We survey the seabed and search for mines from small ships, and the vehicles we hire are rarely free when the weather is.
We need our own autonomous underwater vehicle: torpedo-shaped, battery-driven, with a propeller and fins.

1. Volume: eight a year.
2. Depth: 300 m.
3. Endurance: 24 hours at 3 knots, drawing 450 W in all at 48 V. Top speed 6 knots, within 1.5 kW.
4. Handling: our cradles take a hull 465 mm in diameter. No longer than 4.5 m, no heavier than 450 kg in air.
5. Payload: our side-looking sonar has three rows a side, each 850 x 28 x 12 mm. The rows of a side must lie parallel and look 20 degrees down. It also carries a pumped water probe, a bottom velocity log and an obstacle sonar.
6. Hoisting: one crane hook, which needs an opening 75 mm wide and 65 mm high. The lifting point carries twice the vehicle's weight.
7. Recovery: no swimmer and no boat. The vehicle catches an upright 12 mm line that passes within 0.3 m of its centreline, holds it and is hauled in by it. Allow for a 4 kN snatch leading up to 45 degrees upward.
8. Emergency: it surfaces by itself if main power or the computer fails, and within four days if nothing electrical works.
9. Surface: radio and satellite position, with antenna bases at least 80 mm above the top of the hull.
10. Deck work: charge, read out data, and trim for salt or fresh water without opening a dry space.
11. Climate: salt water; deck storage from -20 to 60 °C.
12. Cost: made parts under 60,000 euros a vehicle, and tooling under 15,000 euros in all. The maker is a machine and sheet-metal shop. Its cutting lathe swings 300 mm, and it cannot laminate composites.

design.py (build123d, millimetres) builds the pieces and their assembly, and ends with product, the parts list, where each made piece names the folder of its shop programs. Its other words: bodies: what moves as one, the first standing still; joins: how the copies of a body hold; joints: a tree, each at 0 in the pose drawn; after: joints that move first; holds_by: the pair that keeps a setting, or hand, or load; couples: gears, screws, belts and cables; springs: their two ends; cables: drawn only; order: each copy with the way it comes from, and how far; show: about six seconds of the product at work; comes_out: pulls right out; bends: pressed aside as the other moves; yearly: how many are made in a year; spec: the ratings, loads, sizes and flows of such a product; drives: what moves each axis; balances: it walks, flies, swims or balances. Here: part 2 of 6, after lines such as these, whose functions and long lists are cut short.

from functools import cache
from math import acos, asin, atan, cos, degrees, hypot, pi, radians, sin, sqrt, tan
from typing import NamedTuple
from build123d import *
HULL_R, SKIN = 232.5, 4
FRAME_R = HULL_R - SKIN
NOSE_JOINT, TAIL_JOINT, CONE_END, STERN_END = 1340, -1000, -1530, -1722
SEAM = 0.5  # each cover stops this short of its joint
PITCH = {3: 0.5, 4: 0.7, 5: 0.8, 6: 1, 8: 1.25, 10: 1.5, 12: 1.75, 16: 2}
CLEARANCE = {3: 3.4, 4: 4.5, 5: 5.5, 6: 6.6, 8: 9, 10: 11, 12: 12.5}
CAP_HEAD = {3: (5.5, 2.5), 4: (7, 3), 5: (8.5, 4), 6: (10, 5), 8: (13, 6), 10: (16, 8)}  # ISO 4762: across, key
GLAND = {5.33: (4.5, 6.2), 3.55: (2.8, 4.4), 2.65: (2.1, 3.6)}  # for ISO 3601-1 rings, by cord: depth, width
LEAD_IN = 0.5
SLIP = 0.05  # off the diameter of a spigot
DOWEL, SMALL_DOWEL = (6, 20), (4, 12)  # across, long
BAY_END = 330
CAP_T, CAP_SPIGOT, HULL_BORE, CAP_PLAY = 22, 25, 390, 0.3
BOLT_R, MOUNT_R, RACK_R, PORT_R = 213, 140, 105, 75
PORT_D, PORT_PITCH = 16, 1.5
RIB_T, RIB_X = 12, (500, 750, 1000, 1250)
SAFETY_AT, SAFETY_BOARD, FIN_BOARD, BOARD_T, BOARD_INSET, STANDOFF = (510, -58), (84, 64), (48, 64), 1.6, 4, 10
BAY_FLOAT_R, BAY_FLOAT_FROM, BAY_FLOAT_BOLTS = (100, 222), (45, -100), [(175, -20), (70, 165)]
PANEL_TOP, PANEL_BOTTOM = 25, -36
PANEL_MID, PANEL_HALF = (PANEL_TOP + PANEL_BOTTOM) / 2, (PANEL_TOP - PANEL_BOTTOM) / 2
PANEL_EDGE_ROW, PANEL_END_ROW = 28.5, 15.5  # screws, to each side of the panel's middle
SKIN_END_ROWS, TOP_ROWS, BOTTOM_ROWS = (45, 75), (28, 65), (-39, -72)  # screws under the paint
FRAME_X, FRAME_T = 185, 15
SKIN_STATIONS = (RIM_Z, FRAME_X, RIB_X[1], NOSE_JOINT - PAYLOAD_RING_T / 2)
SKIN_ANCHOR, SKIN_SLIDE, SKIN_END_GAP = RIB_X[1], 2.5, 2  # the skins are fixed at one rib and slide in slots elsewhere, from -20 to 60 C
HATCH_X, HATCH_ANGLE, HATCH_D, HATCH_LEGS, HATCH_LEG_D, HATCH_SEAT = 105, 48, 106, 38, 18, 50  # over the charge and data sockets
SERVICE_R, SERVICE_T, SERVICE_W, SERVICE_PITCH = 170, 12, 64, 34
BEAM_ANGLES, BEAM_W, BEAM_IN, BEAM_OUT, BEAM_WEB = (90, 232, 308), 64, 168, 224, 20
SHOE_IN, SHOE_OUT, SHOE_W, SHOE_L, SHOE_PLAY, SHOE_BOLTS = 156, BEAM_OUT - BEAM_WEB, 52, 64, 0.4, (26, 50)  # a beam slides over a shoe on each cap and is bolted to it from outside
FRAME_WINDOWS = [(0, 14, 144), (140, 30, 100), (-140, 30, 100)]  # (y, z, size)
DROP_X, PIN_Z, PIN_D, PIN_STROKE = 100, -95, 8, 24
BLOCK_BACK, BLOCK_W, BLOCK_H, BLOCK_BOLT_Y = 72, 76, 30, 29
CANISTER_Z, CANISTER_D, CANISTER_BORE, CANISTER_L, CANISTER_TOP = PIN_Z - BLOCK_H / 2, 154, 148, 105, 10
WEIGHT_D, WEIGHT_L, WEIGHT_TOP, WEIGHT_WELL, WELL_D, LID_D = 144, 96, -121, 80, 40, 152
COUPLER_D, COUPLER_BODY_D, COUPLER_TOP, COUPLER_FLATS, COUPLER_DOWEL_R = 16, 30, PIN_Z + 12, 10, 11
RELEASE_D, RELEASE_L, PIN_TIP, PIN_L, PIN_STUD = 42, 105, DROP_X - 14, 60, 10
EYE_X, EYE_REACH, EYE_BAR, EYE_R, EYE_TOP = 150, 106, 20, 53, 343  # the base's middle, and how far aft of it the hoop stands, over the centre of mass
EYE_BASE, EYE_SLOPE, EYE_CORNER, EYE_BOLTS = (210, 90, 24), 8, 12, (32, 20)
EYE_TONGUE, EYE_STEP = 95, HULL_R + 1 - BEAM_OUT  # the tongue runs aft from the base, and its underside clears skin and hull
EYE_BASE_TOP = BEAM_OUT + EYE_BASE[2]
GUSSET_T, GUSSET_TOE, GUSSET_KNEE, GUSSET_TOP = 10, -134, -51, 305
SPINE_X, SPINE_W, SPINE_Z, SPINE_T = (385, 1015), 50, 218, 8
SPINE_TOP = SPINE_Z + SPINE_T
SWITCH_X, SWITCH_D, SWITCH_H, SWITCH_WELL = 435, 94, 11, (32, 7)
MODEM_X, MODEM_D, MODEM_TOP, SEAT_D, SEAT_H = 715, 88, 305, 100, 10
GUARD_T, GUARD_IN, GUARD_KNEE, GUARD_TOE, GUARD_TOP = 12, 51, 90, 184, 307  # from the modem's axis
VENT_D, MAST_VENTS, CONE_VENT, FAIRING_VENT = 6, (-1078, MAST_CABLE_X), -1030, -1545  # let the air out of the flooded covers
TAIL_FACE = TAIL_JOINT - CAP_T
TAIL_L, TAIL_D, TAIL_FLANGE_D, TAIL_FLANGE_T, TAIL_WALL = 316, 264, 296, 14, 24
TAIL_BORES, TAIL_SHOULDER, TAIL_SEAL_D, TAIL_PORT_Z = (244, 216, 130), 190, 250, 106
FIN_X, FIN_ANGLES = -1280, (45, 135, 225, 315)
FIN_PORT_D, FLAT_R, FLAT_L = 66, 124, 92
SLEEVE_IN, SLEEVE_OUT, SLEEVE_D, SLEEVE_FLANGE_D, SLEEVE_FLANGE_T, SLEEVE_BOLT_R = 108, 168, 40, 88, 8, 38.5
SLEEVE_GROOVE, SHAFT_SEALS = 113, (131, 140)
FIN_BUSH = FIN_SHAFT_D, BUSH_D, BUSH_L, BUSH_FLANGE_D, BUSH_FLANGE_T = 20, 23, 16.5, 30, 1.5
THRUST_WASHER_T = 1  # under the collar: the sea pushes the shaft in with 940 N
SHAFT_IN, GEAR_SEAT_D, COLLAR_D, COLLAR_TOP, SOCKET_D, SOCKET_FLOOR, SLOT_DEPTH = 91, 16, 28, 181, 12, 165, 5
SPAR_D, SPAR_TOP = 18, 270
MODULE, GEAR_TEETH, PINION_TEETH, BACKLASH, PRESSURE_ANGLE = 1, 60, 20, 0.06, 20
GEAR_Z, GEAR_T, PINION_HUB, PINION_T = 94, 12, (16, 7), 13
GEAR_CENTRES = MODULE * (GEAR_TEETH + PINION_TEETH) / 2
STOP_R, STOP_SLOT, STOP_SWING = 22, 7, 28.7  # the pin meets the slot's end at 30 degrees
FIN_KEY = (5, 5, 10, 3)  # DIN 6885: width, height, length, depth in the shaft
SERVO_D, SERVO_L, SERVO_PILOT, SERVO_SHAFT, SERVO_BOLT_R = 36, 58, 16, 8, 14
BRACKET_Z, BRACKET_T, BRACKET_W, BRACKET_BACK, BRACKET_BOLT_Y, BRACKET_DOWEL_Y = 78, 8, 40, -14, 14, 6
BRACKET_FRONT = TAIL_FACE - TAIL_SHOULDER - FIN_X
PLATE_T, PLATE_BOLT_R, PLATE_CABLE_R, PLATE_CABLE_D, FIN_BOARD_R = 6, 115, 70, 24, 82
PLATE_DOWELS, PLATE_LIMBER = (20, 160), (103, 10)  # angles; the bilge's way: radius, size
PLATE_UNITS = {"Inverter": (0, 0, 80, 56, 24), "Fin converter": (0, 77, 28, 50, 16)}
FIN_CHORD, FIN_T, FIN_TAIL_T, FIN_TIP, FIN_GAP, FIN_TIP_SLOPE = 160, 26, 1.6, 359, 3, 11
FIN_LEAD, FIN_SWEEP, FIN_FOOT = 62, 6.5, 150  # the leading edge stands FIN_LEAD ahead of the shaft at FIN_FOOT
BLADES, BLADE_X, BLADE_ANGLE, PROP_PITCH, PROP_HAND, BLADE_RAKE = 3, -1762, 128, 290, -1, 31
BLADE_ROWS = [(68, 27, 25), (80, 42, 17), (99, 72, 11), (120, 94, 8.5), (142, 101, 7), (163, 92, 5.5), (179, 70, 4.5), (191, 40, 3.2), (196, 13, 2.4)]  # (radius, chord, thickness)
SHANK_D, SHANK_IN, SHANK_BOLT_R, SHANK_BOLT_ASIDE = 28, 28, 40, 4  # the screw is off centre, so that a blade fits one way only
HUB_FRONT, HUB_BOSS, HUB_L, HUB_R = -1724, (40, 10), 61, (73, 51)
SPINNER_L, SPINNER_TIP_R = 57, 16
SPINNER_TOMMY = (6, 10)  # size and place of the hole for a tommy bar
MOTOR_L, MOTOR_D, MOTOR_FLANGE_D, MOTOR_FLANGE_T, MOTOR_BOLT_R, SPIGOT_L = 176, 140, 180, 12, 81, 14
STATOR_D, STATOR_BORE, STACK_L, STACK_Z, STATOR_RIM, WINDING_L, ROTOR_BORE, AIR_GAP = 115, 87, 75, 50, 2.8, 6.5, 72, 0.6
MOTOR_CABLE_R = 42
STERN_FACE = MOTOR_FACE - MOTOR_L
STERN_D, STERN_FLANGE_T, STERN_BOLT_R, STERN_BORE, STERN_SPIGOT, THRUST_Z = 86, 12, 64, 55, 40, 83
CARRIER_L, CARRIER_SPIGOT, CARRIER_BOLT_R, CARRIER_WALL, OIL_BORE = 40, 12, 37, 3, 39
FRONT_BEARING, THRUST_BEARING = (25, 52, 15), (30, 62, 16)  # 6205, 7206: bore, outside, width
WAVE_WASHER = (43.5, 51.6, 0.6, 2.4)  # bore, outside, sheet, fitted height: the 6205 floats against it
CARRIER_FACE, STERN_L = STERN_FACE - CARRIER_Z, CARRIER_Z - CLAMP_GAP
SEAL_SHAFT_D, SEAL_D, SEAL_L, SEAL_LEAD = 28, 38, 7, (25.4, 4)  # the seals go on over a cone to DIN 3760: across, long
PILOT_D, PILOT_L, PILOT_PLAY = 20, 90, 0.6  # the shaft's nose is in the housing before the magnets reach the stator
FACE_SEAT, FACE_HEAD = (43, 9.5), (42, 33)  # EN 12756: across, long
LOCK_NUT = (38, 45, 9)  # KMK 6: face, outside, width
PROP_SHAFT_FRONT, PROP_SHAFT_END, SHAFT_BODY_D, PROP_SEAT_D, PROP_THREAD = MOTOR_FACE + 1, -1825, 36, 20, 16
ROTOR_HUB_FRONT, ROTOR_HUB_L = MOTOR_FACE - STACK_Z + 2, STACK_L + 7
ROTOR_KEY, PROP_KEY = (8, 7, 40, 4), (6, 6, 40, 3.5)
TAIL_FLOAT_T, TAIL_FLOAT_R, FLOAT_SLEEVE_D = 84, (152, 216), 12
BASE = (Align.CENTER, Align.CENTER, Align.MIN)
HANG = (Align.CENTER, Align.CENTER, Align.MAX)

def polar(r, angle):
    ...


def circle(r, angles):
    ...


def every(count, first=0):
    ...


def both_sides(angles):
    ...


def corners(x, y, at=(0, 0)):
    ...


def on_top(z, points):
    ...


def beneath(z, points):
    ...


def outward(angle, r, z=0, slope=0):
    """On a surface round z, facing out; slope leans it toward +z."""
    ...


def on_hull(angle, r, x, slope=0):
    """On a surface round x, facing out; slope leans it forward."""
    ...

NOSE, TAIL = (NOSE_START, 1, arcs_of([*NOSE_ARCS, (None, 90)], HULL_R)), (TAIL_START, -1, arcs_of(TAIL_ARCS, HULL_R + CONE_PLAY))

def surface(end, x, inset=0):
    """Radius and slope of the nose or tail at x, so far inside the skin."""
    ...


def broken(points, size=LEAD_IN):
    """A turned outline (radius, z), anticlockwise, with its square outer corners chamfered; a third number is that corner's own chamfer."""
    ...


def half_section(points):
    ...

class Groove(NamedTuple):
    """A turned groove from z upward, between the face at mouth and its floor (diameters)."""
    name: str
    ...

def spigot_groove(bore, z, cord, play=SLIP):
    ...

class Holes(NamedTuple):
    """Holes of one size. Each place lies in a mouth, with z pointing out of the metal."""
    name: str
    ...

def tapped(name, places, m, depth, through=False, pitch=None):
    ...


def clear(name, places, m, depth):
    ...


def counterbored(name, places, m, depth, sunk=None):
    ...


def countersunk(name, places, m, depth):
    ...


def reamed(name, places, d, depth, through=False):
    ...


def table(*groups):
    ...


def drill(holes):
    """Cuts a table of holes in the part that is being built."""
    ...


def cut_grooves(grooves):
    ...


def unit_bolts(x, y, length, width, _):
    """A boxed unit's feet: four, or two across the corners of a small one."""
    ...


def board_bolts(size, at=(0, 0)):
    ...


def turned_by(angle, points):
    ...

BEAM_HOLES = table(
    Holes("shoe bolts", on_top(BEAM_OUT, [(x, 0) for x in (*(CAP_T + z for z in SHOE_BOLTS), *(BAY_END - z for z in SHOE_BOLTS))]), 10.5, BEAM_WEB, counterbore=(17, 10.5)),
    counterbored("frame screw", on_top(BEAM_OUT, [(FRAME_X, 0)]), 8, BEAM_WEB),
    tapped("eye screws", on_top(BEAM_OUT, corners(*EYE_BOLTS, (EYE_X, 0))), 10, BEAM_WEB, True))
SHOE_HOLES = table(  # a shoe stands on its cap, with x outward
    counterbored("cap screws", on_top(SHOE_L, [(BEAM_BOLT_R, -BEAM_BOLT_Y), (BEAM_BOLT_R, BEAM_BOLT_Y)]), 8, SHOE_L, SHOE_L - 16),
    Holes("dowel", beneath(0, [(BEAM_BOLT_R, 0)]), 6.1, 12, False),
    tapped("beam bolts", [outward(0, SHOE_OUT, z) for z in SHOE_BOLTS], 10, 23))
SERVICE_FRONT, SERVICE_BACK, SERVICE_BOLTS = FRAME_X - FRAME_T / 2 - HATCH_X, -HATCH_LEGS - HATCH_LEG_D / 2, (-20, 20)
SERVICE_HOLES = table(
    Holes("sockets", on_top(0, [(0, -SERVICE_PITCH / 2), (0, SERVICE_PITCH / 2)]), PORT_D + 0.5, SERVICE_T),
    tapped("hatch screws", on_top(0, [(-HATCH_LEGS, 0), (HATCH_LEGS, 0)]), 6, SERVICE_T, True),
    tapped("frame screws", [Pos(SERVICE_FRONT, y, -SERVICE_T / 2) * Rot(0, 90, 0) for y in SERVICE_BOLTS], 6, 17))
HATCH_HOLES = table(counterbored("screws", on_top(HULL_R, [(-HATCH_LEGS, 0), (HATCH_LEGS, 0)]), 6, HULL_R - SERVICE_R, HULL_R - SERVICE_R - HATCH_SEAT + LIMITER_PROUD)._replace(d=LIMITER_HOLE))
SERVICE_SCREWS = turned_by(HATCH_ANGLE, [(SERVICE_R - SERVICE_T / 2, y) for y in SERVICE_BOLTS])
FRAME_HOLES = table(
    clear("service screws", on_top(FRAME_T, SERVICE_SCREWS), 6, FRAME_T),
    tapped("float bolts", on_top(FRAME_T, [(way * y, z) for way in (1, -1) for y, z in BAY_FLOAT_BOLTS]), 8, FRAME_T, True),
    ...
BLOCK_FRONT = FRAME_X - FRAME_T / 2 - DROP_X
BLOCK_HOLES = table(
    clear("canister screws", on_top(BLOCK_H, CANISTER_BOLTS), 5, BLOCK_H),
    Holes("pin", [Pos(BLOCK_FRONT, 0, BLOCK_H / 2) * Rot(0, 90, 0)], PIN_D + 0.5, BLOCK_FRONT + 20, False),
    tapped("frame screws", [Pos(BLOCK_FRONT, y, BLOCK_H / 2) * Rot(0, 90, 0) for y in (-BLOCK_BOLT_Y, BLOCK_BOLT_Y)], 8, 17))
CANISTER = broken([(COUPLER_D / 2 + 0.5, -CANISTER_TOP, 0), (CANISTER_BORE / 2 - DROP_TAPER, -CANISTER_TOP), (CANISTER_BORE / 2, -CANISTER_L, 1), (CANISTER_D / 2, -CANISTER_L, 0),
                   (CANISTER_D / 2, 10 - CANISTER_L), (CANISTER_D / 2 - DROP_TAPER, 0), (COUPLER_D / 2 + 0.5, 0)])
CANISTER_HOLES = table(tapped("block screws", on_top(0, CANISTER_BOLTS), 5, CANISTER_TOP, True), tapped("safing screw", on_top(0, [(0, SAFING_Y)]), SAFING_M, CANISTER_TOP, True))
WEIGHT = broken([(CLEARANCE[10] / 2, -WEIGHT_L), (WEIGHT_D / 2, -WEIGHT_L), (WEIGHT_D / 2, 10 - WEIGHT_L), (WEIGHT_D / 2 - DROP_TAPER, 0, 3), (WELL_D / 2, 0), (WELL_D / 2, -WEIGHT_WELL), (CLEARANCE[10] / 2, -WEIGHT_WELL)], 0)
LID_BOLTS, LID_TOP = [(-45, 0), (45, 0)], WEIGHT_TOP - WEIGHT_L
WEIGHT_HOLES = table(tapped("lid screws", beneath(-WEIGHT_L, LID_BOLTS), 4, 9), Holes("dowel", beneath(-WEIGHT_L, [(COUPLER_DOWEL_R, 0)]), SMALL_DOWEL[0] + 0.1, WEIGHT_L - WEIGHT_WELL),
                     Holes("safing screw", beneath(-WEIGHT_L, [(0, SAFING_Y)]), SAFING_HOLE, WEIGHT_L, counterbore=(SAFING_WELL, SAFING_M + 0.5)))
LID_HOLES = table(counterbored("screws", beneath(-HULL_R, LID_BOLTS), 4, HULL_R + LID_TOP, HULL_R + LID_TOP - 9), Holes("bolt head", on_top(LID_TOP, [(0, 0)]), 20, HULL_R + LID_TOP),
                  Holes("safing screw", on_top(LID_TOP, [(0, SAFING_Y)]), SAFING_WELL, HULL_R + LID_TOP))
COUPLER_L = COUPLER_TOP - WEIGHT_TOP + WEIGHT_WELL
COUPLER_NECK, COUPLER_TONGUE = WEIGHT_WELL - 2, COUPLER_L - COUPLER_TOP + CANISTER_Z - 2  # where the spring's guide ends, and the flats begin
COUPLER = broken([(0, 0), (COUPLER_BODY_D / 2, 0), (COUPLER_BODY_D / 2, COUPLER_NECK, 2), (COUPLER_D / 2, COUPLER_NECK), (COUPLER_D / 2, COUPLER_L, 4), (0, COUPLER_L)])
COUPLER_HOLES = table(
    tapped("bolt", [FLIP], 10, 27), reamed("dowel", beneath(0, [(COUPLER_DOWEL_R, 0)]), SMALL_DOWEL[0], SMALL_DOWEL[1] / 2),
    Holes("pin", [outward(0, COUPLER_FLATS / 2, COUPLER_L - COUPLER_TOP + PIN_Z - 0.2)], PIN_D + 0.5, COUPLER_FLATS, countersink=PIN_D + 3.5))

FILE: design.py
PIN = broken([(0, 0), (PIN_D / 2, 0, 2), (PIN_D / 2, PIN_L), (0, PIN_L)], 0)
PIN_HOLES = table(tapped("actuator rod", on_top(PIN_L, [(0, 0)]), 5, PIN_STUD + 2))
DROP_SPRING_L = CANISTER_Z - CANISTER_TOP - WEIGHT_TOP + WEIGHT_WELL


def beam_channel():
    """It runs out at both ends."""
    with BuildSketch(mode=Mode.PRIVATE) as channel:
        with Locations(((CAP_T + BAY_END) / 2, 0)):
            RectangleRounded(BAY_END - CAP_T + 24, SHOE_W + SHOE_PLAY, 10)
    return channel.sketch


def make_beam_shoe():
    with BuildPart() as shoe:
        with Locations((SHOE_IN, 0)):
            Box(SHOE_OUT - SHOE_IN, SHOE_W, SHOE_L, align=(Align.MIN, Align.CENTER, Align.MIN))
        chamfer(shoe.edges().group_by(Axis.Z)[-1], 3 * LEAD_IN)
        drill(SHOE_HOLES)
    return shoe.part


def make_service_plate():
    with BuildPart() as plate:
        with Locations((SERVICE_BACK, 0)):
            Box(SERVICE_FRONT - SERVICE_BACK, SERVICE_W, SERVICE_T, align=(Align.MIN, Align.CENTER, Align.MAX))
        drill(SERVICE_HOLES)
    return plate.part


def make_service_hatch():
    """Drawn on top of the hull; it stands on the service plate by two legs."""
    with BuildPart() as hatch:
        with Locations((0, 0, SERVICE_R)):
            Cylinder(HATCH_D / 2, HULL_R, align=BASE)
        Cylinder(FRAME_R, 2 * HATCH_D, rotation=(0, 90, 0), mode=Mode.SUBTRACT)
        with Locations((-HATCH_LEGS, 0, SERVICE_R), (HATCH_LEGS, 0, SERVICE_R)):
            Cylinder(HATCH_LEG_D / 2, HULL_R, align=BASE)
        Cylinder(HULL_R, 2 * HATCH_D, rotation=(0, 90, 0), mode=Mode.INTERSECT)
        drill(HATCH_HOLES)
    return hatch.part


def make_bay_beam():
    with BuildPart() as beam:
        with Locations(((CAP_T + BAY_END) / 2, 0, BEAM_IN)):
            Box(BAY_END - CAP_T, BEAM_W, BEAM_OUT - BEAM_IN, align=BASE)
        extrude(Pos(0, 0, BEAM_IN) * beam_channel(), SHOE_OUT - BEAM_IN, mode=Mode.SUBTRACT)
        drill(BEAM_HOLES)
    return beam.part


def frame_outline():
    with BuildSketch(mode=Mode.PRIVATE) as frame:
        Circle(FRAME_R)
        with Locations(*(Rot(0, 0, a) * Pos(BEAM_IN + 40, 0) for a in BEAM_ANGLES)):
            Rectangle(80, BEAM_W + 0.6, mode=Mode.SUBTRACT)
        with Locations((0, BEAM_OUT - 2)):
            Rectangle(HULL_R, 40, align=(Align.CENTER, Align.MIN), mode=Mode.SUBTRACT)
        for y, z, size in FRAME_WINDOWS:
            with Locations((y, z)):
                Circle(size / 2, mode=Mode.SUBTRACT)
    return frame.sketch


def make_load_frame():
    with BuildPart() as frame:
        extrude(frame_outline(), FRAME_T)
        drill(FRAME_HOLES)
    return frame.part


def bay_float_outline():
    with BuildSketch(mode=Mode.PRIVATE) as block:
        Circle(BAY_FLOAT_R[1])
        Circle(BAY_FLOAT_R[0], mode=Mode.SUBTRACT)
        with Locations(BAY_FLOAT_FROM):
            Rectangle(HULL_R, 2 * HULL_R, align=Align.MIN, mode=Mode.INTERSECT)
        fillet(block.vertices(), 5)
        with Locations(*BAY_FLOAT_BOLTS):
            Circle(FLOAT_SLEEVE_D / 2 + 0.25, mode=Mode.SUBTRACT)
        with Locations(*SERVICE_SCREWS):
            Circle(8, mode=Mode.SUBTRACT)
    return block.sketch


def make_bay_float():  # rigid closed-cell foam of a grade for 30 bar
    with BuildPart() as block:
        extrude(bay_float_outline(), TAIL_FLOAT_T)
    return block.part


def coupler_slot():
    """Takes the coupler's flats, so that the weight goes home only with its cross hole in line with the pin."""
    with BuildSketch(mode=Mode.PRIVATE) as slot:
        RectangleRounded(COUPLER_FLATS + 0.4, COUPLER_D + 6, 4.5)
    return slot.sketch


def make_release_block():
    with BuildPart() as block:
        with Locations((BLOCK_FRONT, 0, 0)):
            Box(BLOCK_FRONT + DROP_X - BLOCK_BACK, BLOCK_W, BLOCK_H, align=(Align.MAX, Align.CENTER, Align.MIN))
        extrude(coupler_slot(), BLOCK_H, mode=Mode.SUBTRACT)
        chamfer(block.faces().sort_by(Axis.Z)[0].inner_wires()[0].edges(), 3 * LEAD_IN)
        drill(BLOCK_HOLES)
    return block.part


def make_canister():
    with BuildPart() as canister:
        revolve(half_section(CANISTER), Axis.Z)
        drill(CANISTER_HOLES)
    return canister.part


def make_drop_weight():
    with BuildPart() as weight:
        revolve(half_section(WEIGHT), Axis.Z)
        drill(WEIGHT_HOLES)
    return weight.part


def make_weight_lid():
    with BuildPart() as lid:
        with Locations((0, 0, LID_TOP)):
            Cylinder(LID_D / 2, HULL_R / 4, align=HANG)
        Cylinder(HULL_R, 2 * WEIGHT_D, rotation=(0, 90, 0), mode=Mode.INTERSECT)
        drill(LID_HOLES)
    return lid.part


def make_coupler():
    with BuildPart() as coupler:
        revolve(half_section(COUPLER), Axis.Z)
        with Locations(*(Rot(0, 0, a) * Pos(COUPLER_FLATS / 2, 0, COUPLER_TONGUE) for a in every(2))):
            Box(COUPLER_D, COUPLER_D, COUPLER_L, align=(Align.MIN, Align.CENTER, Align.MIN), mode=Mode.SUBTRACT)
        drill(COUPLER_HOLES)
    return coupler.part


def make_release_pin():
    with BuildPart() as pin:
        revolve(half_section(PIN), Axis.Z)
        drill(PIN_HOLES)
    return pin.part


# ---- Lifting eye, modem guard, switch cover
EYE_HOLES = table(
    counterbored("screws", on_top(EYE_BASE[2], corners(*EYE_BOLTS)), 10, EYE_BASE[2], 3),
    Holes("hoop", on_top(EYE_BASE[2], [(-EYE_REACH - EYE_R, 0), (-EYE_REACH + EYE_R, 0)]), EYE_BAR + 0.2, EYE_BASE[2]))
EYE_LEG = EYE_TOP - EYE_BAR / 2 - EYE_R - BEAM_OUT - 2
GUARD_BOLTS = (GUARD_IN + 20, GUARD_IN + 80)
GUARD_HOLES = table(tapped("screws", [Pos(x, 0, GUARD_T / 2) * Rot(90, 0, 0) for x in GUARD_BOLTS], 5, 14))
MODEM_BOLTS, SWITCH_BOLTS = [(-22, 0), (22, 0)], [(-32, 0), (32, 0)]
SPINE_HOLES = table(
    countersunk("rib screws", on_top(SPINE_T, [(RIB_X[0], 0), (RIB_X[2], 0)]), 5, SPINE_T),
    countersunk("guard screws", beneath(0, [(MODEM_X + way * x, 0) for way in (-1, 1) for x in GUARD_BOLTS]), 5, SPINE_T),
    countersunk("modem screws", beneath(0, [(MODEM_X + x, y) for x, y in MODEM_BOLTS]), 5, SPINE_T),
    countersunk("switch screws", beneath(0, [(SWITCH_X + x, y) for x, y in SWITCH_BOLTS]), 3, SPINE_T),
    Holes("cables", on_top(SPINE_T, [(SWITCH_X, 0), (MODEM_X, 0)]), 22, SPINE_T))
SEAT = broken([(11, 0), (SEAT_D / 2, 0), (SEAT_D / 2, SEAT_H, 2), (11, SEAT_H)])
SEAT_HOLES = table(clear("screws", on_top(SEAT_H, MODEM_BOLTS), 5, SEAT_H))
SWITCH_COVER = broken([(0, SWITCH_WELL[1]), (SWITCH_WELL[0] / 2, SWITCH_WELL[1]), (SWITCH_WELL[0] / 2, 0, 0), (SWITCH_D / 2, 0), (SWITCH_D / 2, SWITCH_H, 3), (0, SWITCH_H)])
SWITCH_HOLES = table(tapped("screws", beneath(0, SWITCH_BOLTS), 3, 7))


def eye_base_outline():
    with BuildSketch(mode=Mode.PRIVATE) as base:
        with Locations((-EYE_TONGUE / 2, 0)):
            RectangleRounded(EYE_BASE[0] + EYE_TONGUE, EYE_BASE[1], EYE_CORNER)
    return base.sketch


def make_eye_base():
    with BuildPart() as base:
        extrude(eye_base_outline(), EYE_BASE[2])
        chamfer(base.edges().group_by(Axis.Z)[-1], EYE_SLOPE)
        with Locations((-EYE_BASE[0] / 2, 0, 0)):
            Box(EYE_BASE[0], 2 * EYE_BASE[1], 2 * EYE_STEP, align=(Align.MAX, Align.CENTER, Align.CENTER), mode=Mode.SUBTRACT)
        drill(EYE_HOLES)
    return base.part


def make_eye_hoop():
    with BuildPart() as hoop:
        with BuildLine(Plane.XZ) as path:
            Line((-EYE_R, EYE_STEP), (-EYE_R, EYE_LEG))  # the aft leg ends in the tongue
            ThreePointArc((-EYE_R, EYE_LEG), (0, EYE_LEG + EYE_R), (EYE_R, EYE_LEG))
            Line((EYE_R, EYE_LEG), (EYE_R, 0))
        with BuildSketch(Plane.XY.offset(EYE_STEP)):
            with Locations((-EYE_R, 0)):
                Circle(EYE_BAR / 2)
        sweep(path=path.line)
    return hoop.part


def gusset_outline():
    leg, heel, deck = EYE_X - EYE_REACH - EYE_R - EYE_BAR / 2, EYE_X - EYE_BASE[0] / 2 - EYE_TONGUE, HULL_R + 1
    with BuildSketch(mode=Mode.PRIVATE) as gusset:
        Polygon((GUSSET_TOE, deck), (heel, deck), (heel, EYE_BASE_TOP - EYE_SLOPE), (heel + EYE_SLOPE, EYE_BASE_TOP), (leg, EYE_BASE_TOP), (leg, GUSSET_TOP), (GUSSET_KNEE, GUSSET_TOP), (GUSSET_TOE, deck + 3), align=None)
    return gusset.sketch


def make_eye_gusset():
    with BuildPart() as gusset:
        extrude(gusset_outline(), GUSSET_T)
    return gusset.part


def guard_outline():
    high = GUARD_TOP - SPINE_TOP
    with BuildSketch(mode=Mode.PRIVATE) as guard:
        Polygon((GUARD_IN, 0), (GUARD_TOE, 0), (GUARD_TOE, HULL_R + 1 - SPINE_TOP), (GUARD_KNEE, high), (GUARD_IN, high), align=None)
        fillet(guard.vertices().group_by(Axis.Y)[-1], 3)
    return guard.sketch


def make_modem_guard():
    with BuildPart() as guard:
        extrude(guard_outline(), GUARD_T)
        drill(GUARD_HOLES)
    return guard.part


def make_spine():
    with BuildPart() as spine:
        with Locations((sum(SPINE_X) / 2, 0)):
            Box(SPINE_X[1] - SPINE_X[0], SPINE_W, SPINE_T, align=BASE)
        drill(SPINE_HOLES)
    return spine.part


def make_modem_seat():
    with BuildPart() as seat:
        revolve(half_section(SEAT), Axis.Z)
        drill(SEAT_HOLES)
    return seat.part


def make_switch_cover():
    with BuildPart() as cover:
        revolve(half_section(SWITCH_COVER), Axis.Z)
        drill(SWITCH_HOLES)
    return cover.part


SKIN_GAP = degrees(SEAM / HULL_R)
TOP_HALF, BOTTOM_HALF, FLANK_HALF = (a - SKIN_GAP for a in (90 - PANEL_TOP, 90 + PANEL_BOTTOM, PANEL_HALF))
TOP_OPENINGS = [  # (shape, x, length, width, angle): each leaves the skin room to slide
    ("square", EYE_X, EYE_BASE[0] + 4, EYE_BASE[1] + 2, 90), ("round", SWITCH_X, SWITCH_D + 2, SWITCH_D + 2, 90), ("round", MODEM_X, SEAT_D + 2, SEAT_D + 2, 90),
    ("square", MODEM_X, 2 * GUARD_TOE + 2, GUARD_T + 2, 90), ("round", HATCH_X, HATCH_D + 4, HATCH_D + 2, HATCH_ANGLE)]
BOTTOM_OPENINGS = [("round", DROP_X, LID_D + 6, LID_D + 6, 90)]


def skin_holes(end_rows, middle_rows, corner_rows=()):
    back, *middle, front = SKIN_STATIONS
    rows = [(back, end_rows), *((x, middle_rows) for x in middle), (front, [*end_rows, *corner_rows])]
    fixed, sliding = ([on_hull(a, HULL_R, x) for x, angles in rows for a in both_sides(angles) if (x == SKIN_ANCHOR) == anchor] for anchor in (True, False))
    return table(countersunk("anchors", fixed, 4, SKIN), countersunk("slots", sliding, 4, SKIN)._replace(slide=SKIN_SLIDE))


TOP_HOLES = skin_holes(SKIN_END_ROWS, TOP_ROWS)
BOTTOM_HOLES = skin_holes(SKIN_END_ROWS, [-a for a in BOTTOM_ROWS])
FLANK_HOLES = skin_holes([90 - PANEL_END_ROW], [90 - PANEL_EDGE_ROW], [90 - PANEL_EDGE_ROW])


def skin_section(half):
    inner, outer = (Edge.make_three_point_arc(*((SKIN_END_GAP, *polar(r, 90 + a)) for a in (-half, 0, half))) for r in (FRAME_R, HULL_R))
    return Face(Wire([inner, outer, Edge.make_line(inner @ 0, outer @ 0), Edge.make_line(inner @ 1, outer @ 1)]))


def opening_height(width):
    """The height at which the skin's inner face is so wide."""
    return sqrt(FRAME_R ** 2 - width ** 2 / 4)


def opening(shape, x, length, width, angle):
    """Two sections of an opening that is cut in the flat, so that its walls point at the hull's axis."""
    sections = []
    for z in (FRAME_R - 25, HULL_R + 5):
        plane, across = Plane(on_hull(angle, z, x)), width * z / opening_height(width)
        sections.append(Face(Wire([Edge.make_ellipse(length / 2, across / 2).moved(Location(plane))])) if shape == "round" else Face.make_rect(length, across, plane))
    return sections


def make_top_skin():
    with BuildPart() as skin:
        extrude(skin_section(TOP_HALF), NOSE_JOINT - 2 * SKIN_END_GAP, dir=(1, 0, 0))
        for cut in TOP_OPENINGS:
            loft(opening(*cut), ruled=True, mode=Mode.SUBTRACT)
        drill(TOP_HOLES)
    return skin.part


def make_bottom_skin():
    with BuildPart() as skin:
        extrude(skin_section(BOTTOM_HALF), NOSE_JOINT - 2 * SKIN_END_GAP, dir=(1, 0, 0))
        for cut in BOTTOM_OPENINGS:
            loft(opening(*cut), ruled=True, mode=Mode.SUBTRACT)
        drill(BOTTOM_HOLES)
    return skin.part


def make_flank_panel():
    with BuildPart() as panel:
        extrude(skin_section(FLANK_HALF), NOSE_JOINT - 2 * SKIN_END_GAP, dir=(1, 0, 0))
        drill(FLANK_HOLES)
    return panel.part


# ---- Tail housing and fin drives
FIN_Z = TAIL_FACE - FIN_X
SLEEVE_BOLTS = circle(SLEEVE_BOLT_R, every(4, 45))
TAIL_HOUSING = broken([(TAIL_BORES[0] / 2, 0), (TAIL_FLANGE_D / 2, 0), (TAIL_FLANGE_D / 2, TAIL_FLANGE_T), (TAIL_D / 2, TAIL_FLANGE_T), (TAIL_D / 2, TAIL_L, 2), (TAIL_BORES[2] / 2, TAIL_L, 1.5),
                       (TAIL_BORES[2] / 2, TAIL_L - TAIL_WALL), (TAIL_BORES[1] / 2, TAIL_L - TAIL_WALL), (TAIL_BORES[1] / 2, TAIL_SHOULDER), (TAIL_BORES[0] / 2, TAIL_SHOULDER)])
TAIL_SEAL = Groove("face seal", TAIL_SEAL_D + 2 * GLAND[3.55][1] - 0.2, TAIL_SEAL_D, 0, GLAND[3.55][0])
TAIL_HOLES = table(
    clear("cap screws", beneath(0, circle(MOUNT_R, every(6, 30))), 8, TAIL_FLANGE_T),
    Holes("dowels", beneath(0, circle(MOUNT_R, every(2))), 6.1, TAIL_FLANGE_T),
    tapped("plate screws", beneath(TAIL_SHOULDER, circle(PLATE_BOLT_R, every(4))), 5, 12),
    reamed("plate dowels", beneath(TAIL_SHOULDER, circle(PLATE_BOLT_R, PLATE_DOWELS)), SMALL_DOWEL[0], SMALL_DOWEL[1] / 2),
    tapped("motor screws", on_top(TAIL_L, circle(MOTOR_BOLT_R, every(6))), 8, 15),
    tapped("sleeve screws", [outward(a, FLAT_R, FIN_Z) * Pos(x, y) for a in FIN_ANGLES for x, y in SLEEVE_BOLTS], 5, 10),
    Holes("ports", [outward(a, TAIL_D / 2, TAIL_PORT_Z) for a in every(2)], PORT_D, (TAIL_D - TAIL_BORES[0]) / 2, pitch=PORT_PITCH, counterbore=(30, 1)))
BUSH_SEAT = BUSH_L - BUSH_FLANGE_T + 1
SLEEVE = broken([(BUSH_D / 2, SLEEVE_IN), ((FIN_PORT_D - SLIP) / 2, SLEEVE_IN, 1), ((FIN_PORT_D - SLIP) / 2, FLAT_R), (SLEEVE_FLANGE_D / 2, FLAT_R), (SLEEVE_FLANGE_D / 2, FLAT_R + SLEEVE_FLANGE_T),
                 (SLEEVE_D / 2, FLAT_R + SLEEVE_FLANGE_T), (SLEEVE_D / 2, SLEEVE_OUT, 1), (BUSH_D / 2, SLEEVE_OUT), (BUSH_D / 2, SLEEVE_OUT - BUSH_SEAT), (FIN_SHAFT_D / 2 + 0.1, SLEEVE_OUT - BUSH_SEAT),
                 (FIN_SHAFT_D / 2 + 0.1, SLEEVE_IN + BUSH_SEAT), (BUSH_D / 2, SLEEVE_IN + BUSH_SEAT)])
SLEEVE_GROOVES = [spigot_groove(FIN_PORT_D, SLEEVE_GROOVE, 2.65), *(Groove("shaft seal groove", FIN_SHAFT_D + 0.2, FIN_SHAFT_D + 2 * GLAND[2.65][0], z, GLAND[2.65][1]) for z in SHAFT_SEALS)]
SLEEVE_HOLES = table(clear("screws", beneath(FLAT_R, SLEEVE_BOLTS), 5, SLEEVE_FLANGE_T), reamed("stop pin", beneath(SLEEVE_IN, [(-STOP_R, 0)]), 6, 10))
COLLAR_Z = SLEEVE_OUT + BUSH_FLANGE_T + THRUST_WASHER_T
FIN_SHAFT = broken([(0, SHAFT_IN), (GEAR_SEAT_D / 2 - 0.01, SHAFT_IN), (GEAR_SEAT_D / 2 - 0.01, GEAR_Z + GEAR_T), ((FIN_SHAFT_D - SLIP) / 2, GEAR_Z + GEAR_T, 1), ((FIN_SHAFT_D - SLIP) / 2, COLLAR_Z), (COLLAR_D / 2, COLLAR_Z),
                    (COLLAR_D / 2, COLLAR_TOP), (0, COLLAR_TOP)])
FIN_CLIP = Groove("circlip groove, DIN 471", GEAR_SEAT_D, 15.2, GEAR_Z - 1.1, 1.1)
FIN_SHAFT_HOLES = table(
    Holes("spar screw", on_top(COLLAR_TOP, [(0, 0)]), 6, COLLAR_TOP - SOCKET_FLOOR + 17, False, PITCH[6], counterbore=(SOCKET_D, COLLAR_TOP - SOCKET_FLOOR)),
    Holes("magnet", beneath(SHAFT_IN, [(0, 0)]), 6.05, 2.5, False))
SPAR_FOOT = COLLAR_TOP - SLOT_DEPTH
SPAR_FLATS = SOCKET_D - SLIP
SPAR = broken([(CLEARANCE[6] / 2, SOCKET_FLOOR + 1, 0), (SPAR_FLATS / 2 - 0.01, SOCKET_FLOOR + 1), (SPAR_FLATS / 2 - 0.01, SPAR_FOOT), (SPAR_D / 2, SPAR_FOOT), (SPAR_D / 2, SPAR_TOP), (CLEARANCE[6] / 2, SPAR_TOP, 0)])
GEAR_BLANK = broken([(GEAR_SEAT_D / 2, 0), (MODULE * (GEAR_TEETH + 2) / 2, 0, 0), (MODULE * (GEAR_TEETH + 2) / 2, GEAR_T, 0), (GEAR_SEAT_D / 2, GEAR_T)])
PINION_Z = BRACKET_Z + BRACKET_T + 0.5
PINION_BLANK = broken([(SERVO_SHAFT / 2, 0, 0), (PINION_HUB[0] / 2, 0), (PINION_HUB[0] / 2, PINION_HUB[1]), (MODULE * (PINION_TEETH + 2) / 2, PINION_HUB[1], 0), (MODULE * (PINION_TEETH + 2) / 2, PINION_HUB[1] + PINION_T, 0),
                       (SERVO_SHAFT / 2, PINION_HUB[1] + PINION_T, 0)])
PINION_HOLES = table(tapped("set screws", [outward(a, PINION_HUB[0] / 2, PINION_HUB[1] / 2) for a in (0, 90)], 4, (PINION_HUB[0] - SERVO_SHAFT) / 2, True))
SERVO_BOLTS, READER_BOLTS = circle(SERVO_BOLT_R, every(4, 45)), [(0, -14), (0, 14)]
BRACKET_HOLES = table(
    reamed("motor pilot", on_top(BRACKET_T, [(GEAR_CENTRES, 0)]), SERVO_PILOT, BRACKET_T, True),
    countersunk("motor screws", on_top(BRACKET_T, [(GEAR_CENTRES + x, y) for x, y in SERVO_BOLTS]), 3, BRACKET_T),
    tapped("encoder screws", on_top(BRACKET_T, READER_BOLTS), 3, BRACKET_T, True),
    tapped("plate screws", [Pos(BRACKET_FRONT, y, BRACKET_T / 2) * Rot(0, 90, 0) for y in (-BRACKET_BOLT_Y, BRACKET_BOLT_Y)], 4, 11.5),
    reamed("dowels", [Pos(BRACKET_FRONT, y, BRACKET_T / 2) * Rot(0, 90, 0) for y in (-BRACKET_DOWEL_Y, BRACKET_DOWEL_Y)], SMALL_DOWEL[0], SMALL_DOWEL[1] / 2))
ENCODER_HOLES = table(countersunk("screws", on_top(4, READER_BOLTS), 3, 4))
PLATE_CABLE_WAYS = circle(PLATE_CABLE_R, (0, 180, 270))
PLATE_HOLES = table(
    clear("housing screws", beneath(0, circle(PLATE_BOLT_R, every(4))), 5, PLATE_T),
    clear("bracket screws", beneath(0, [p for a in FIN_ANGLES for p in turned_by(a, [(BRACKET_Z + BRACKET_T / 2, y) for y in (-BRACKET_BOLT_Y, BRACKET_BOLT_Y)])]), 4, PLATE_T),
    reamed("dowels", beneath(0, [*circle(PLATE_BOLT_R, PLATE_DOWELS), *(p for a in FIN_ANGLES for p in turned_by(a, [(BRACKET_Z + BRACKET_T / 2, y) for y in (-BRACKET_DOWEL_Y, BRACKET_DOWEL_Y)]))]), SMALL_DOWEL[0] + 0.05, PLATE_T, True),
    Holes("limber", beneath(0, [(0, -PLATE_LIMBER[0])]), PLATE_LIMBER[1], PLATE_T),
    tapped("boards", beneath(0, [p for a in FIN_ANGLES for p in turned_by(a, board_bolts(FIN_BOARD, (FIN_BOARD_R, 0)))]), 3, PLATE_T, True),
    countersunk("unit screws", on_top(PLATE_T, [(x + u, y - v) for x, y, *size in PLATE_UNITS.values() for u, v in unit_bolts(0, 0, *size)]), 5, PLATE_T))


def keyway(key, d, z):
    """The floor of a shaft's keyway, on the side of +x."""
    with BuildSketch(mode=Mode.PRIVATE) as slot:
        SlotOverall(key[2], key[0])
    return outward(0, d / 2 - key[3], z) * slot.sketch


def keyway_top(key, d):
    """How far a hub's keyway reaches from the axis."""
    return d / 2 - key[3] + key[1] + 0.3


def gear_outline(teeth, module=MODULE, backlash=BACKLASH, form=(PRESSURE_ANGLE, 1, 1.25)):
    """Involute teeth, one of them on +x."""
    pitch, pressure = module * teeth / 2, radians(form[0])
    base, root, tip = pitch * cos(pressure), pitch - form[2] * module, pitch + form[1] * module
    low = max(base, root + 0.2)

    def half(r):
        turn = acos(base / max(r, base))
        return degrees((pi * module / 2 - backlash) / (2 * pitch) + tan(pressure) - pressure - tan(turn) + turn)

    edges = []
    for a in every(teeth):
        rise, fall = ([polar(r, a + way * half(r)) for r in (root, low, pitch, tip)] for way in (-1, 1))
        edges += [Edge.make_line(*rise[:2]), Edge.make_three_point_arc(*rise[1:]), Edge.make_line(rise[3], fall[3]), Edge.make_three_point_arc(*fall[:0:-1]), Edge.make_line(fall[1], fall[0]),
                  Edge.make_line(fall[0], polar(root, a + 360 / teeth - half(root)))]
    return Face(Wire(edges))


def stop_slot():
    with BuildSketch(mode=Mode.PRIVATE) as slot:
        SlotArc(Edge.make_three_point_arc(*circle(STOP_R, (180 - STOP_SWING, 180, 180 + STOP_SWING))), STOP_SLOT)
    return slot.sketch


def make_tail_housing():
    with BuildPart() as housing:
        revolve(half_section(TAIL_HOUSING), Axis.Z)
        cut_grooves([TAIL_SEAL])
        with Locations(*(outward(a, FLAT_R, FIN_Z) for a in FIN_ANGLES)):
            Box(FLAT_L, TAIL_D, TAIL_D / 2, align=BASE, mode=Mode.SUBTRACT)
            Cylinder(FIN_PORT_D / 2, TAIL_D / 8, align=HANG, mode=Mode.SUBTRACT)
            Cone(FIN_PORT_D / 2, FIN_PORT_D / 2 + 1, 1, align=HANG, mode=Mode.SUBTRACT)
        drill(TAIL_HOLES)
    return housing.part


def make_fin_sleeve():
    with BuildPart() as sleeve:
        revolve(half_section(SLEEVE), Axis.Z)
        cut_grooves(SLEEVE_GROOVES)
        drill(SLEEVE_HOLES)
    return sleeve.part


def make_fin_shaft():
    with BuildPart() as shaft:
        revolve(half_section(FIN_SHAFT), Axis.Z)
        cut_grooves([FIN_CLIP])
        extrude(keyway(FIN_KEY, GEAR_SEAT_D, GEAR_Z + GEAR_T / 2), FIN_KEY[3] + 1, mode=Mode.SUBTRACT)
        with Locations((0, 0, SPAR_FOOT)):
            Box(2 * COLLAR_D, SOCKET_D + SLIP, SLOT_DEPTH, align=BASE, mode=Mode.SUBTRACT)
        drill(FIN_SHAFT_HOLES)
    return shaft.part


def make_fin_spar():
    with BuildPart() as spar:
        revolve(half_section(SPAR), Axis.Z)
        Box(2 * SPAR_D, SPAR_FLATS, 2 * SPAR_TOP, mode=Mode.INTERSECT)
    return spar.part


def make_fin_gear():
    with BuildPart() as gear:
        revolve(half_section(GEAR_BLANK), Axis.Z)
        extrude(Face(Wire.make_circle(MODULE * GEAR_TEETH), [gear_outline(GEAR_TEETH).outer_wire()]), GEAR_T, dir=(0, 0, 1), mode=Mode.SUBTRACT)
        Box(keyway_top(FIN_KEY, GEAR_SEAT_D), FIN_KEY[0], GEAR_T, align=(Align.MIN, Align.CENTER, Align.MIN), mode=Mode.SUBTRACT)
        extrude(stop_slot(), GEAR_T, dir=(0, 0, 1), mode=Mode.SUBTRACT)
    return gear.part


def make_pinion():
    with BuildPart() as pinion:
        revolve(half_section(PINION_BLANK), Axis.Z)
        extrude(Pos(0, 0, PINION_HUB[1]) * Face(Wire.make_circle(MODULE * PINION_TEETH), [gear_outline(PINION_TEETH).outer_wire()]), PINION_T, dir=(0, 0, 1), mode=Mode.SUBTRACT)
        drill(PINION_HOLES)
    return pinion.part


def make_servo_bracket():
    with BuildPart() as bracket:
        with Locations((BRACKET_BACK, 0, 0)):
            Box(BRACKET_FRONT - BRACKET_BACK, BRACKET_W, BRACKET_T, align=(Align.MIN, Align.CENTER, Align.MIN))
        drill(BRACKET_HOLES)
    return bracket.part


def plate_outline():
    with BuildSketch(mode=Mode.PRIVATE) as plate:
        Circle(TAIL_BORES[0] / 2 - 0.5)
        with Locations(*PLATE_CABLE_WAYS):
            Circle(PLATE_CABLE_D / 2, mode=Mode.SUBTRACT)
    return plate.sketch


def make_servo_plate():
    with BuildPart() as plate:
        extrude(plate_outline(), PLATE_T)
        drill(PLATE_HOLES)
    return plate.part


def foil(lead, z, chord=FIN_CHORD):
    """A NACA four-digit section with its nose at x = lead and a blunt tail."""
    def half(u):
        return 5 * FIN_T * (0.2969 * sqrt(u) - 0.126 * u - 0.3516 * u ** 2 + 0.2843 * u ** 3 - 0.1036 * u ** 4) + u * FIN_TAIL_T / 2
    side = [(lead - chord * u, half(u)) for u in ((k / 10) ** 2 for k in range(11))]
    skin = Edge.make_spline([Vector(x, y, z) for x, y in [*side[:0:-1], *((x, -y) for x, y in side)]])
    return Face(Wire([skin, Edge.make_line(skin @ 1, skin @ 0)]))

def make_fin():
    top = FIN_TIP + 30
    root, slope = surface(TAIL, FIN_X)
    with BuildPart() as fin:
        loft([foil(FIN_LEAD, FIN_FOOT), foil(FIN_LEAD - (top - FIN_FOOT) * tan(radians(FIN_SWEEP)), top)], ruled=True)
        split(bisect_by=Plane(Pos(0, 0, FIN_TIP) * Rot(0, -FIN_TIP_SLOPE, 0)), keep=Keep.BOTTOM)
        split(bisect_by=Plane(Pos(0, 0, root + FIN_GAP) * Rot(0, slope, 0)), keep=Keep.TOP)
        with BuildSketch(Plane.XY.offset(SPAR_TOP)):
            Circle(SPAR_D / 2 + 0.1)
            Rectangle(2 * SPAR_D, SPAR_FLATS + 0.2, mode=Mode.INTERSECT)
        extrude(amount=FIN_FOOT - SPAR_TOP, mode=Mode.SUBTRACT)
        Hole(CAP_HEAD[6][0] / 2 + 0.5, 2 * top)
    return fin.part


# ---- Thruster
BEARING_FLOOR = SPIGOT_L - FRONT_BEARING[2] - WAVE_WASHER[3]
MOTOR_HOUSING = broken([((TAIL_BORES[2] - SLIP) / 2, -SPIGOT_L, 1.5), ((TAIL_BORES[2] - SLIP) / 2, 0), (MOTOR_FLANGE_D / 2, 0), (MOTOR_FLANGE_D / 2, MOTOR_FLANGE_T), (MOTOR_D / 2, MOTOR_FLANGE_T), (MOTOR_D / 2, MOTOR_L),
                        ((STATOR_D + SLIP) / 2, MOTOR_L, 1.5), ((STATOR_D + SLIP) / 2, STACK_Z), (STATOR_D / 2 - STATOR_RIM + 1, STACK_Z), (STATOR_D / 2 - STATOR_RIM + 1, SPIGOT_L), (FRONT_BEARING[1] / 2, SPIGOT_L),
                        (FRONT_BEARING[1] / 2, BEARING_FLOOR), ((PILOT_D + PILOT_PLAY) / 2, BEARING_FLOOR, 0), ((PILOT_D + PILOT_PLAY) / 2, -SPIGOT_L)])
MOTOR_GROOVE = spigot_groove(TAIL_BORES[2], -10, 3.55)
MOTOR_HOLES = table(
    clear("tail screws", beneath(0, circle(MOTOR_BOLT_R, every(6))), 8, MOTOR_FLANGE_T),
    Holes("cables", beneath(-SPIGOT_L, circle(MOTOR_CABLE_R, every(2))), 18, 2 * SPIGOT_L),
    Holes("drain", beneath(-SPIGOT_L, [(0, 2 * STATOR_RIM - STATOR_D / 2)]), VENT_D, 2 * SPIGOT_L),
    tapped("stern screws", on_top(MOTOR_L, circle(STERN_BOLT_R, every(6, 30))), 5, 12))
STERN_TUBE = broken([(STERN_BORE / 2, -STERN_SPIGOT), (STATOR_D / 2, -STERN_SPIGOT, 1.5), (STATOR_D / 2, 0), (MOTOR_D / 2, 0), (MOTOR_D / 2, STERN_FLANGE_T), (STERN_D / 2, STERN_FLANGE_T), (STERN_D / 2, STERN_L),
                     (THRUST_BEARING[1] / 2, STERN_L, 1), (THRUST_BEARING[1] / 2, THRUST_Z), (STERN_BORE / 2, THRUST_Z)])
STERN_GROOVE = spigot_groove(STATOR_D + SLIP, -10, 3.55)
CONE_BOLTS, CARRIER_BOLTS, FAIRING_BOLTS = circle(STERN_BOLT_R, every(6)), circle(CARRIER_BOLT_R, every(4, 45)), circle(CARRIER_BOLT_R - 3, every(4))
STERN_HOLES = table(
    counterbored("motor screws", on_top(STERN_FLANGE_T, circle(STERN_BOLT_R, every(6, 30))), 5, STERN_FLANGE_T),
    tapped("cone screws", on_top(STERN_FLANGE_T, CONE_BOLTS), 5, STERN_FLANGE_T, True),
    tapped("carrier screws", on_top(STERN_L, CARRIER_BOLTS), 5, 12))
CARRIER = broken([(THRUST_BEARING[1] / 2 - 5, -CARRIER_SPIGOT), ((THRUST_BEARING[1] - SLIP) / 2, -CARRIER_SPIGOT, 1), ((THRUST_BEARING[1] - SLIP) / 2, 0), (STERN_D / 2, 0), (STERN_D / 2, CARRIER_L), (FACE_SEAT[0] / 2, CARRIER_L, 1.5),
                  (FACE_SEAT[0] / 2, CARRIER_L - FACE_SEAT[1]), (OIL_BORE / 2, CARRIER_L - FACE_SEAT[1]), (OIL_BORE / 2, CARRIER_WALL + SEAL_L + 2), (SEAL_D / 2, CARRIER_WALL + SEAL_L),
                  (SEAL_D / 2, CARRIER_WALL), (SEAL_SHAFT_D / 2 + 0.5, CARRIER_WALL, 0), (SEAL_SHAFT_D / 2 + 0.5, 0), (THRUST_BEARING[1] / 2 - 5, 0)])  # pressure seats the lip seal on the wall behind it
CARRIER_GROOVE = spigot_groove(THRUST_BEARING[1], -8, 2.65)
CARRIER_HOLES = table(
    counterbored("stern screws", on_top(CARRIER_L, CARRIER_BOLTS), 5, CARRIER_L, CARRIER_L - 30),
    tapped("fairing screws", on_top(CARRIER_L, FAIRING_BOLTS), 5, 11.5),
    Holes("oil filler", [outward(90, STERN_D / 2, CARRIER_L / 2)], 6, (STERN_D - OIL_BORE) / 2, pitch=PITCH[6], counterbore=(11, 6.5)))


def on_shaft(x):
    return PROP_SHAFT_FRONT - x


THRUST_AT = on_shaft(STERN_FACE - THRUST_Z)
NUT_AT, HUB_AT, HUB_END = THRUST_AT + 2 * THRUST_BEARING[2], on_shaft(HUB_FRONT + HUB_BOSS[1]), on_shaft(HUB_FRONT - HUB_L)
ROTOR_AT, SHAFT_L = on_shaft(ROTOR_HUB_FRONT), on_shaft(PROP_SHAFT_END)
SHAFT_STEPS = [(PILOT_D, -1, 2, 0), (FRONT_BEARING[0] + 0.01, FRONT_BEARING[2], 1, 0), (THRUST_BEARING[0] - 0.02, ROTOR_AT + ROTOR_HUB_L, LEAD_IN, 0), (SHAFT_BODY_D, THRUST_AT, LEAD_IN, LEAD_IN),
               (THRUST_BEARING[0] + 0.01, NUT_AT - 3, 0, 0), (THRUST_BEARING[0], NUT_AT + LOCK_NUT[2] + 1, 0, 1), (SEAL_SHAFT_D, HUB_AT - SEAL_LEAD[1], 0, 0)]  # (across, to z, chamfers at its start and end)
PROP_SHAFT = broken([(0, -PILOT_L), *(p for (d, z, start, end), (_, last, *_) in zip(SHAFT_STEPS, [(0, -PILOT_L), *SHAFT_STEPS]) for p in ((d / 2, last, start), (d / 2, z, end))), (SEAL_LEAD[0] / 2, HUB_AT, 0),
                     (PROP_SEAT_D / 2 - 0.01, HUB_AT), (PROP_SEAT_D / 2 - 0.01, HUB_END - 5), (PROP_THREAD / 2, HUB_END - 5), (PROP_THREAD / 2, SHAFT_L, 1), (0, SHAFT_L)])
SHAFT_GROOVES = [Groove("circlip groove, DIN 471", THRUST_BEARING[0], 28.6, ROTOR_AT - 1.6, 1.6), Groove("thread relief", THRUST_BEARING[0], 27.7, NUT_AT - 3, 3), Groove("thread relief", PROP_THREAD, 13, HUB_END - 5, 4)]
SHAFT_KEYS = [(ROTOR_KEY, THRUST_BEARING[0], ROTOR_AT + ROTOR_HUB_L / 2), (PROP_KEY, PROP_SEAT_D, (HUB_AT + HUB_END) / 2)]
SHAFT_THREADS = [(THRUST_BEARING[0], 1.5, NUT_AT + LOCK_NUT[2] + 1, NUT_AT), (PROP_THREAD, PITCH[PROP_THREAD], SHAFT_L, HUB_END - 1)]  # (size, pitch, from, to)
ROTOR_HUB = broken([(THRUST_BEARING[0] / 2, 0), (ROTOR_BORE / 2 - 0.015, 0), (ROTOR_BORE / 2 - 0.015, STACK_L + 4), (ROTOR_BORE / 2 + 3, STACK_L + 4), (ROTOR_BORE / 2 + 3, ROTOR_HUB_L), (THRUST_BEARING[0] / 2, ROTOR_HUB_L)])
HUB_SHOULDER = 22
PROP_HUB = broken([(PROP_SEAT_D / 2, -HUB_BOSS[1], 0.3), (HUB_BOSS[0] / 2, -HUB_BOSS[1]), (HUB_BOSS[0] / 2, 0), (HUB_R[0], 0), (HUB_R[0], 3), (HUB_R[0] - 6, HUB_SHOULDER), (HUB_R[1], HUB_L, 0), (PROP_SEAT_D / 2, HUB_L)])
BLADE_Z = HUB_FRONT - BLADE_X
BLADE_BOLTS = [p for a in every(BLADES, 60) for p in turned_by(a, [(SHANK_BOLT_R, SHANK_BOLT_ASIDE)])]
HUB_HOLES = table(counterbored("blade screws", on_top(HUB_L, BLADE_BOLTS), 5, HUB_L - BLADE_Z - SHANK_D / 2 + 3), tapped("blade threads", beneath(0, BLADE_BOLTS), 5, BLADE_Z - SHANK_D / 2 + 3, True))


def make_motor_housing():
    with BuildPart() as housing:
        revolve(half_section(MOTOR_HOUSING), Axis.Z)
        cut_grooves([MOTOR_GROOVE])
        drill(MOTOR_HOLES)
    return housing.part


def make_stern_tube():
    with BuildPart() as tube:
        revolve(half_section(STERN_TUBE), Axis.Z)
        cut_grooves([STERN_GROOVE])
        drill(STERN_HOLES)
    return tube.part


def make_seal_carrier():
    with BuildPart() as carrier:
        revolve(half_section(CARRIER), Axis.Z)
        cut_grooves([CARRIER_GROOVE])
        drill(CARRIER_HOLES)
    return carrier.part


def make_propeller_shaft():
    with BuildPart() as shaft:
        revolve(half_section(PROP_SHAFT), Axis.Z)
        cut_grooves(SHAFT_GROOVES)
        chamfer(shaft.edges().filter_by(GeomType.CIRCLE).filter_by_position(Axis.Z, NUT_AT - 3.1, NUT_AT - 2.9).sort_by(SortBy.RADIUS)[-1], LEAD_IN)
        for key, d, z in SHAFT_KEYS:
            extrude(keyway(key, d, z), key[3] + 1, mode=Mode.SUBTRACT)
    return shaft.part


def make_rotor_hub():
    with BuildPart() as hub:
        revolve(half_section(ROTOR_HUB), Axis.Z)
        Box(keyway_top(ROTOR_KEY, THRUST_BEARING[0]), ROTOR_KEY[0], ROTOR_HUB_L, align=(Align.MIN, Align.CENTER, Align.MIN), mode=Mode.SUBTRACT)
    return hub.part


def make_propeller_hub():
    with BuildPart() as hub:
        revolve(half_section(PROP_HUB), Axis.Z)
        Box(keyway_top(PROP_KEY, PROP_SEAT_D), PROP_KEY[0], 3 * HUB_L, align=(Align.MIN, Align.CENTER, Align.CENTER), mode=Mode.SUBTRACT)
        with Locations(*(outward(a, SHANK_IN, BLADE_Z) for a in every(BLADES, 60))):
            Cylinder(SHANK_D / 2, HUB_R[0], align=BASE, mode=Mode.SUBTRACT)
        drill(HUB_HOLES)
    return hub.part


def spinner_outline():
    """A cone that runs on from the hub into a round tip."""
    centre = Vector(0, 0, SPINNER_L - SPINNER_TIP_R)
    foot = Vector(HUB_R[1], 0, 0)
    turn = atan(HUB_R[1] / centre.Z) - acos(SPINNER_TIP_R / (foot - centre).length)
    touch, middle = (centre + Vector(sin(a), 0, cos(a)) * SPINNER_TIP_R for a in (pi - turn - 2 * acos(SPINNER_TIP_R / (foot - centre).length), 0.3))
    return [Edge.make_line(foot, touch), Edge.make_three_point_arc(touch, middle, (0, 0, SPINNER_L))]


SPINNER_WELL = (42, 28)
SPINNER_HOLES = table(tapped("shaft", beneath(SPINNER_WELL[1], [(0, 0)]), PROP_THREAD, 14), Holes("tommy bar", [outward(a, HUB_R[1], SPINNER_TOMMY[1]) for a in every(2)], SPINNER_TOMMY[0], HUB_R[1] - SPINNER_WELL[0] / 2 - 6, False))


def make_spinner():
    with BuildPart() as spinner:
        revolve(Face(Wire([*spinner_outline(), Edge.make_line((0, 0, SPINNER_L), (0, 0, 0)), Edge.make_line((0, 0, 0), (HUB_R[1], 0, 0))])), Axis.Z)
        Cylinder(SPINNER_WELL[0] / 2, SPINNER_WELL[1], align=BASE, mode=Mode.SUBTRACT)
        drill(SPINNER_HOLES)
    return spinner.part


def blade_helix(y, z):  # every circle round the shaft meets the same pitch
    """How far forward the raked helix lies; the blade stands along z, with x forward."""
    return -PROP_HAND * PROP_PITCH * atan(y / z) / (2 * pi) - (hypot(y, z) - BLADE_ROWS[0][0]) * tan(radians(BLADE_RAKE))
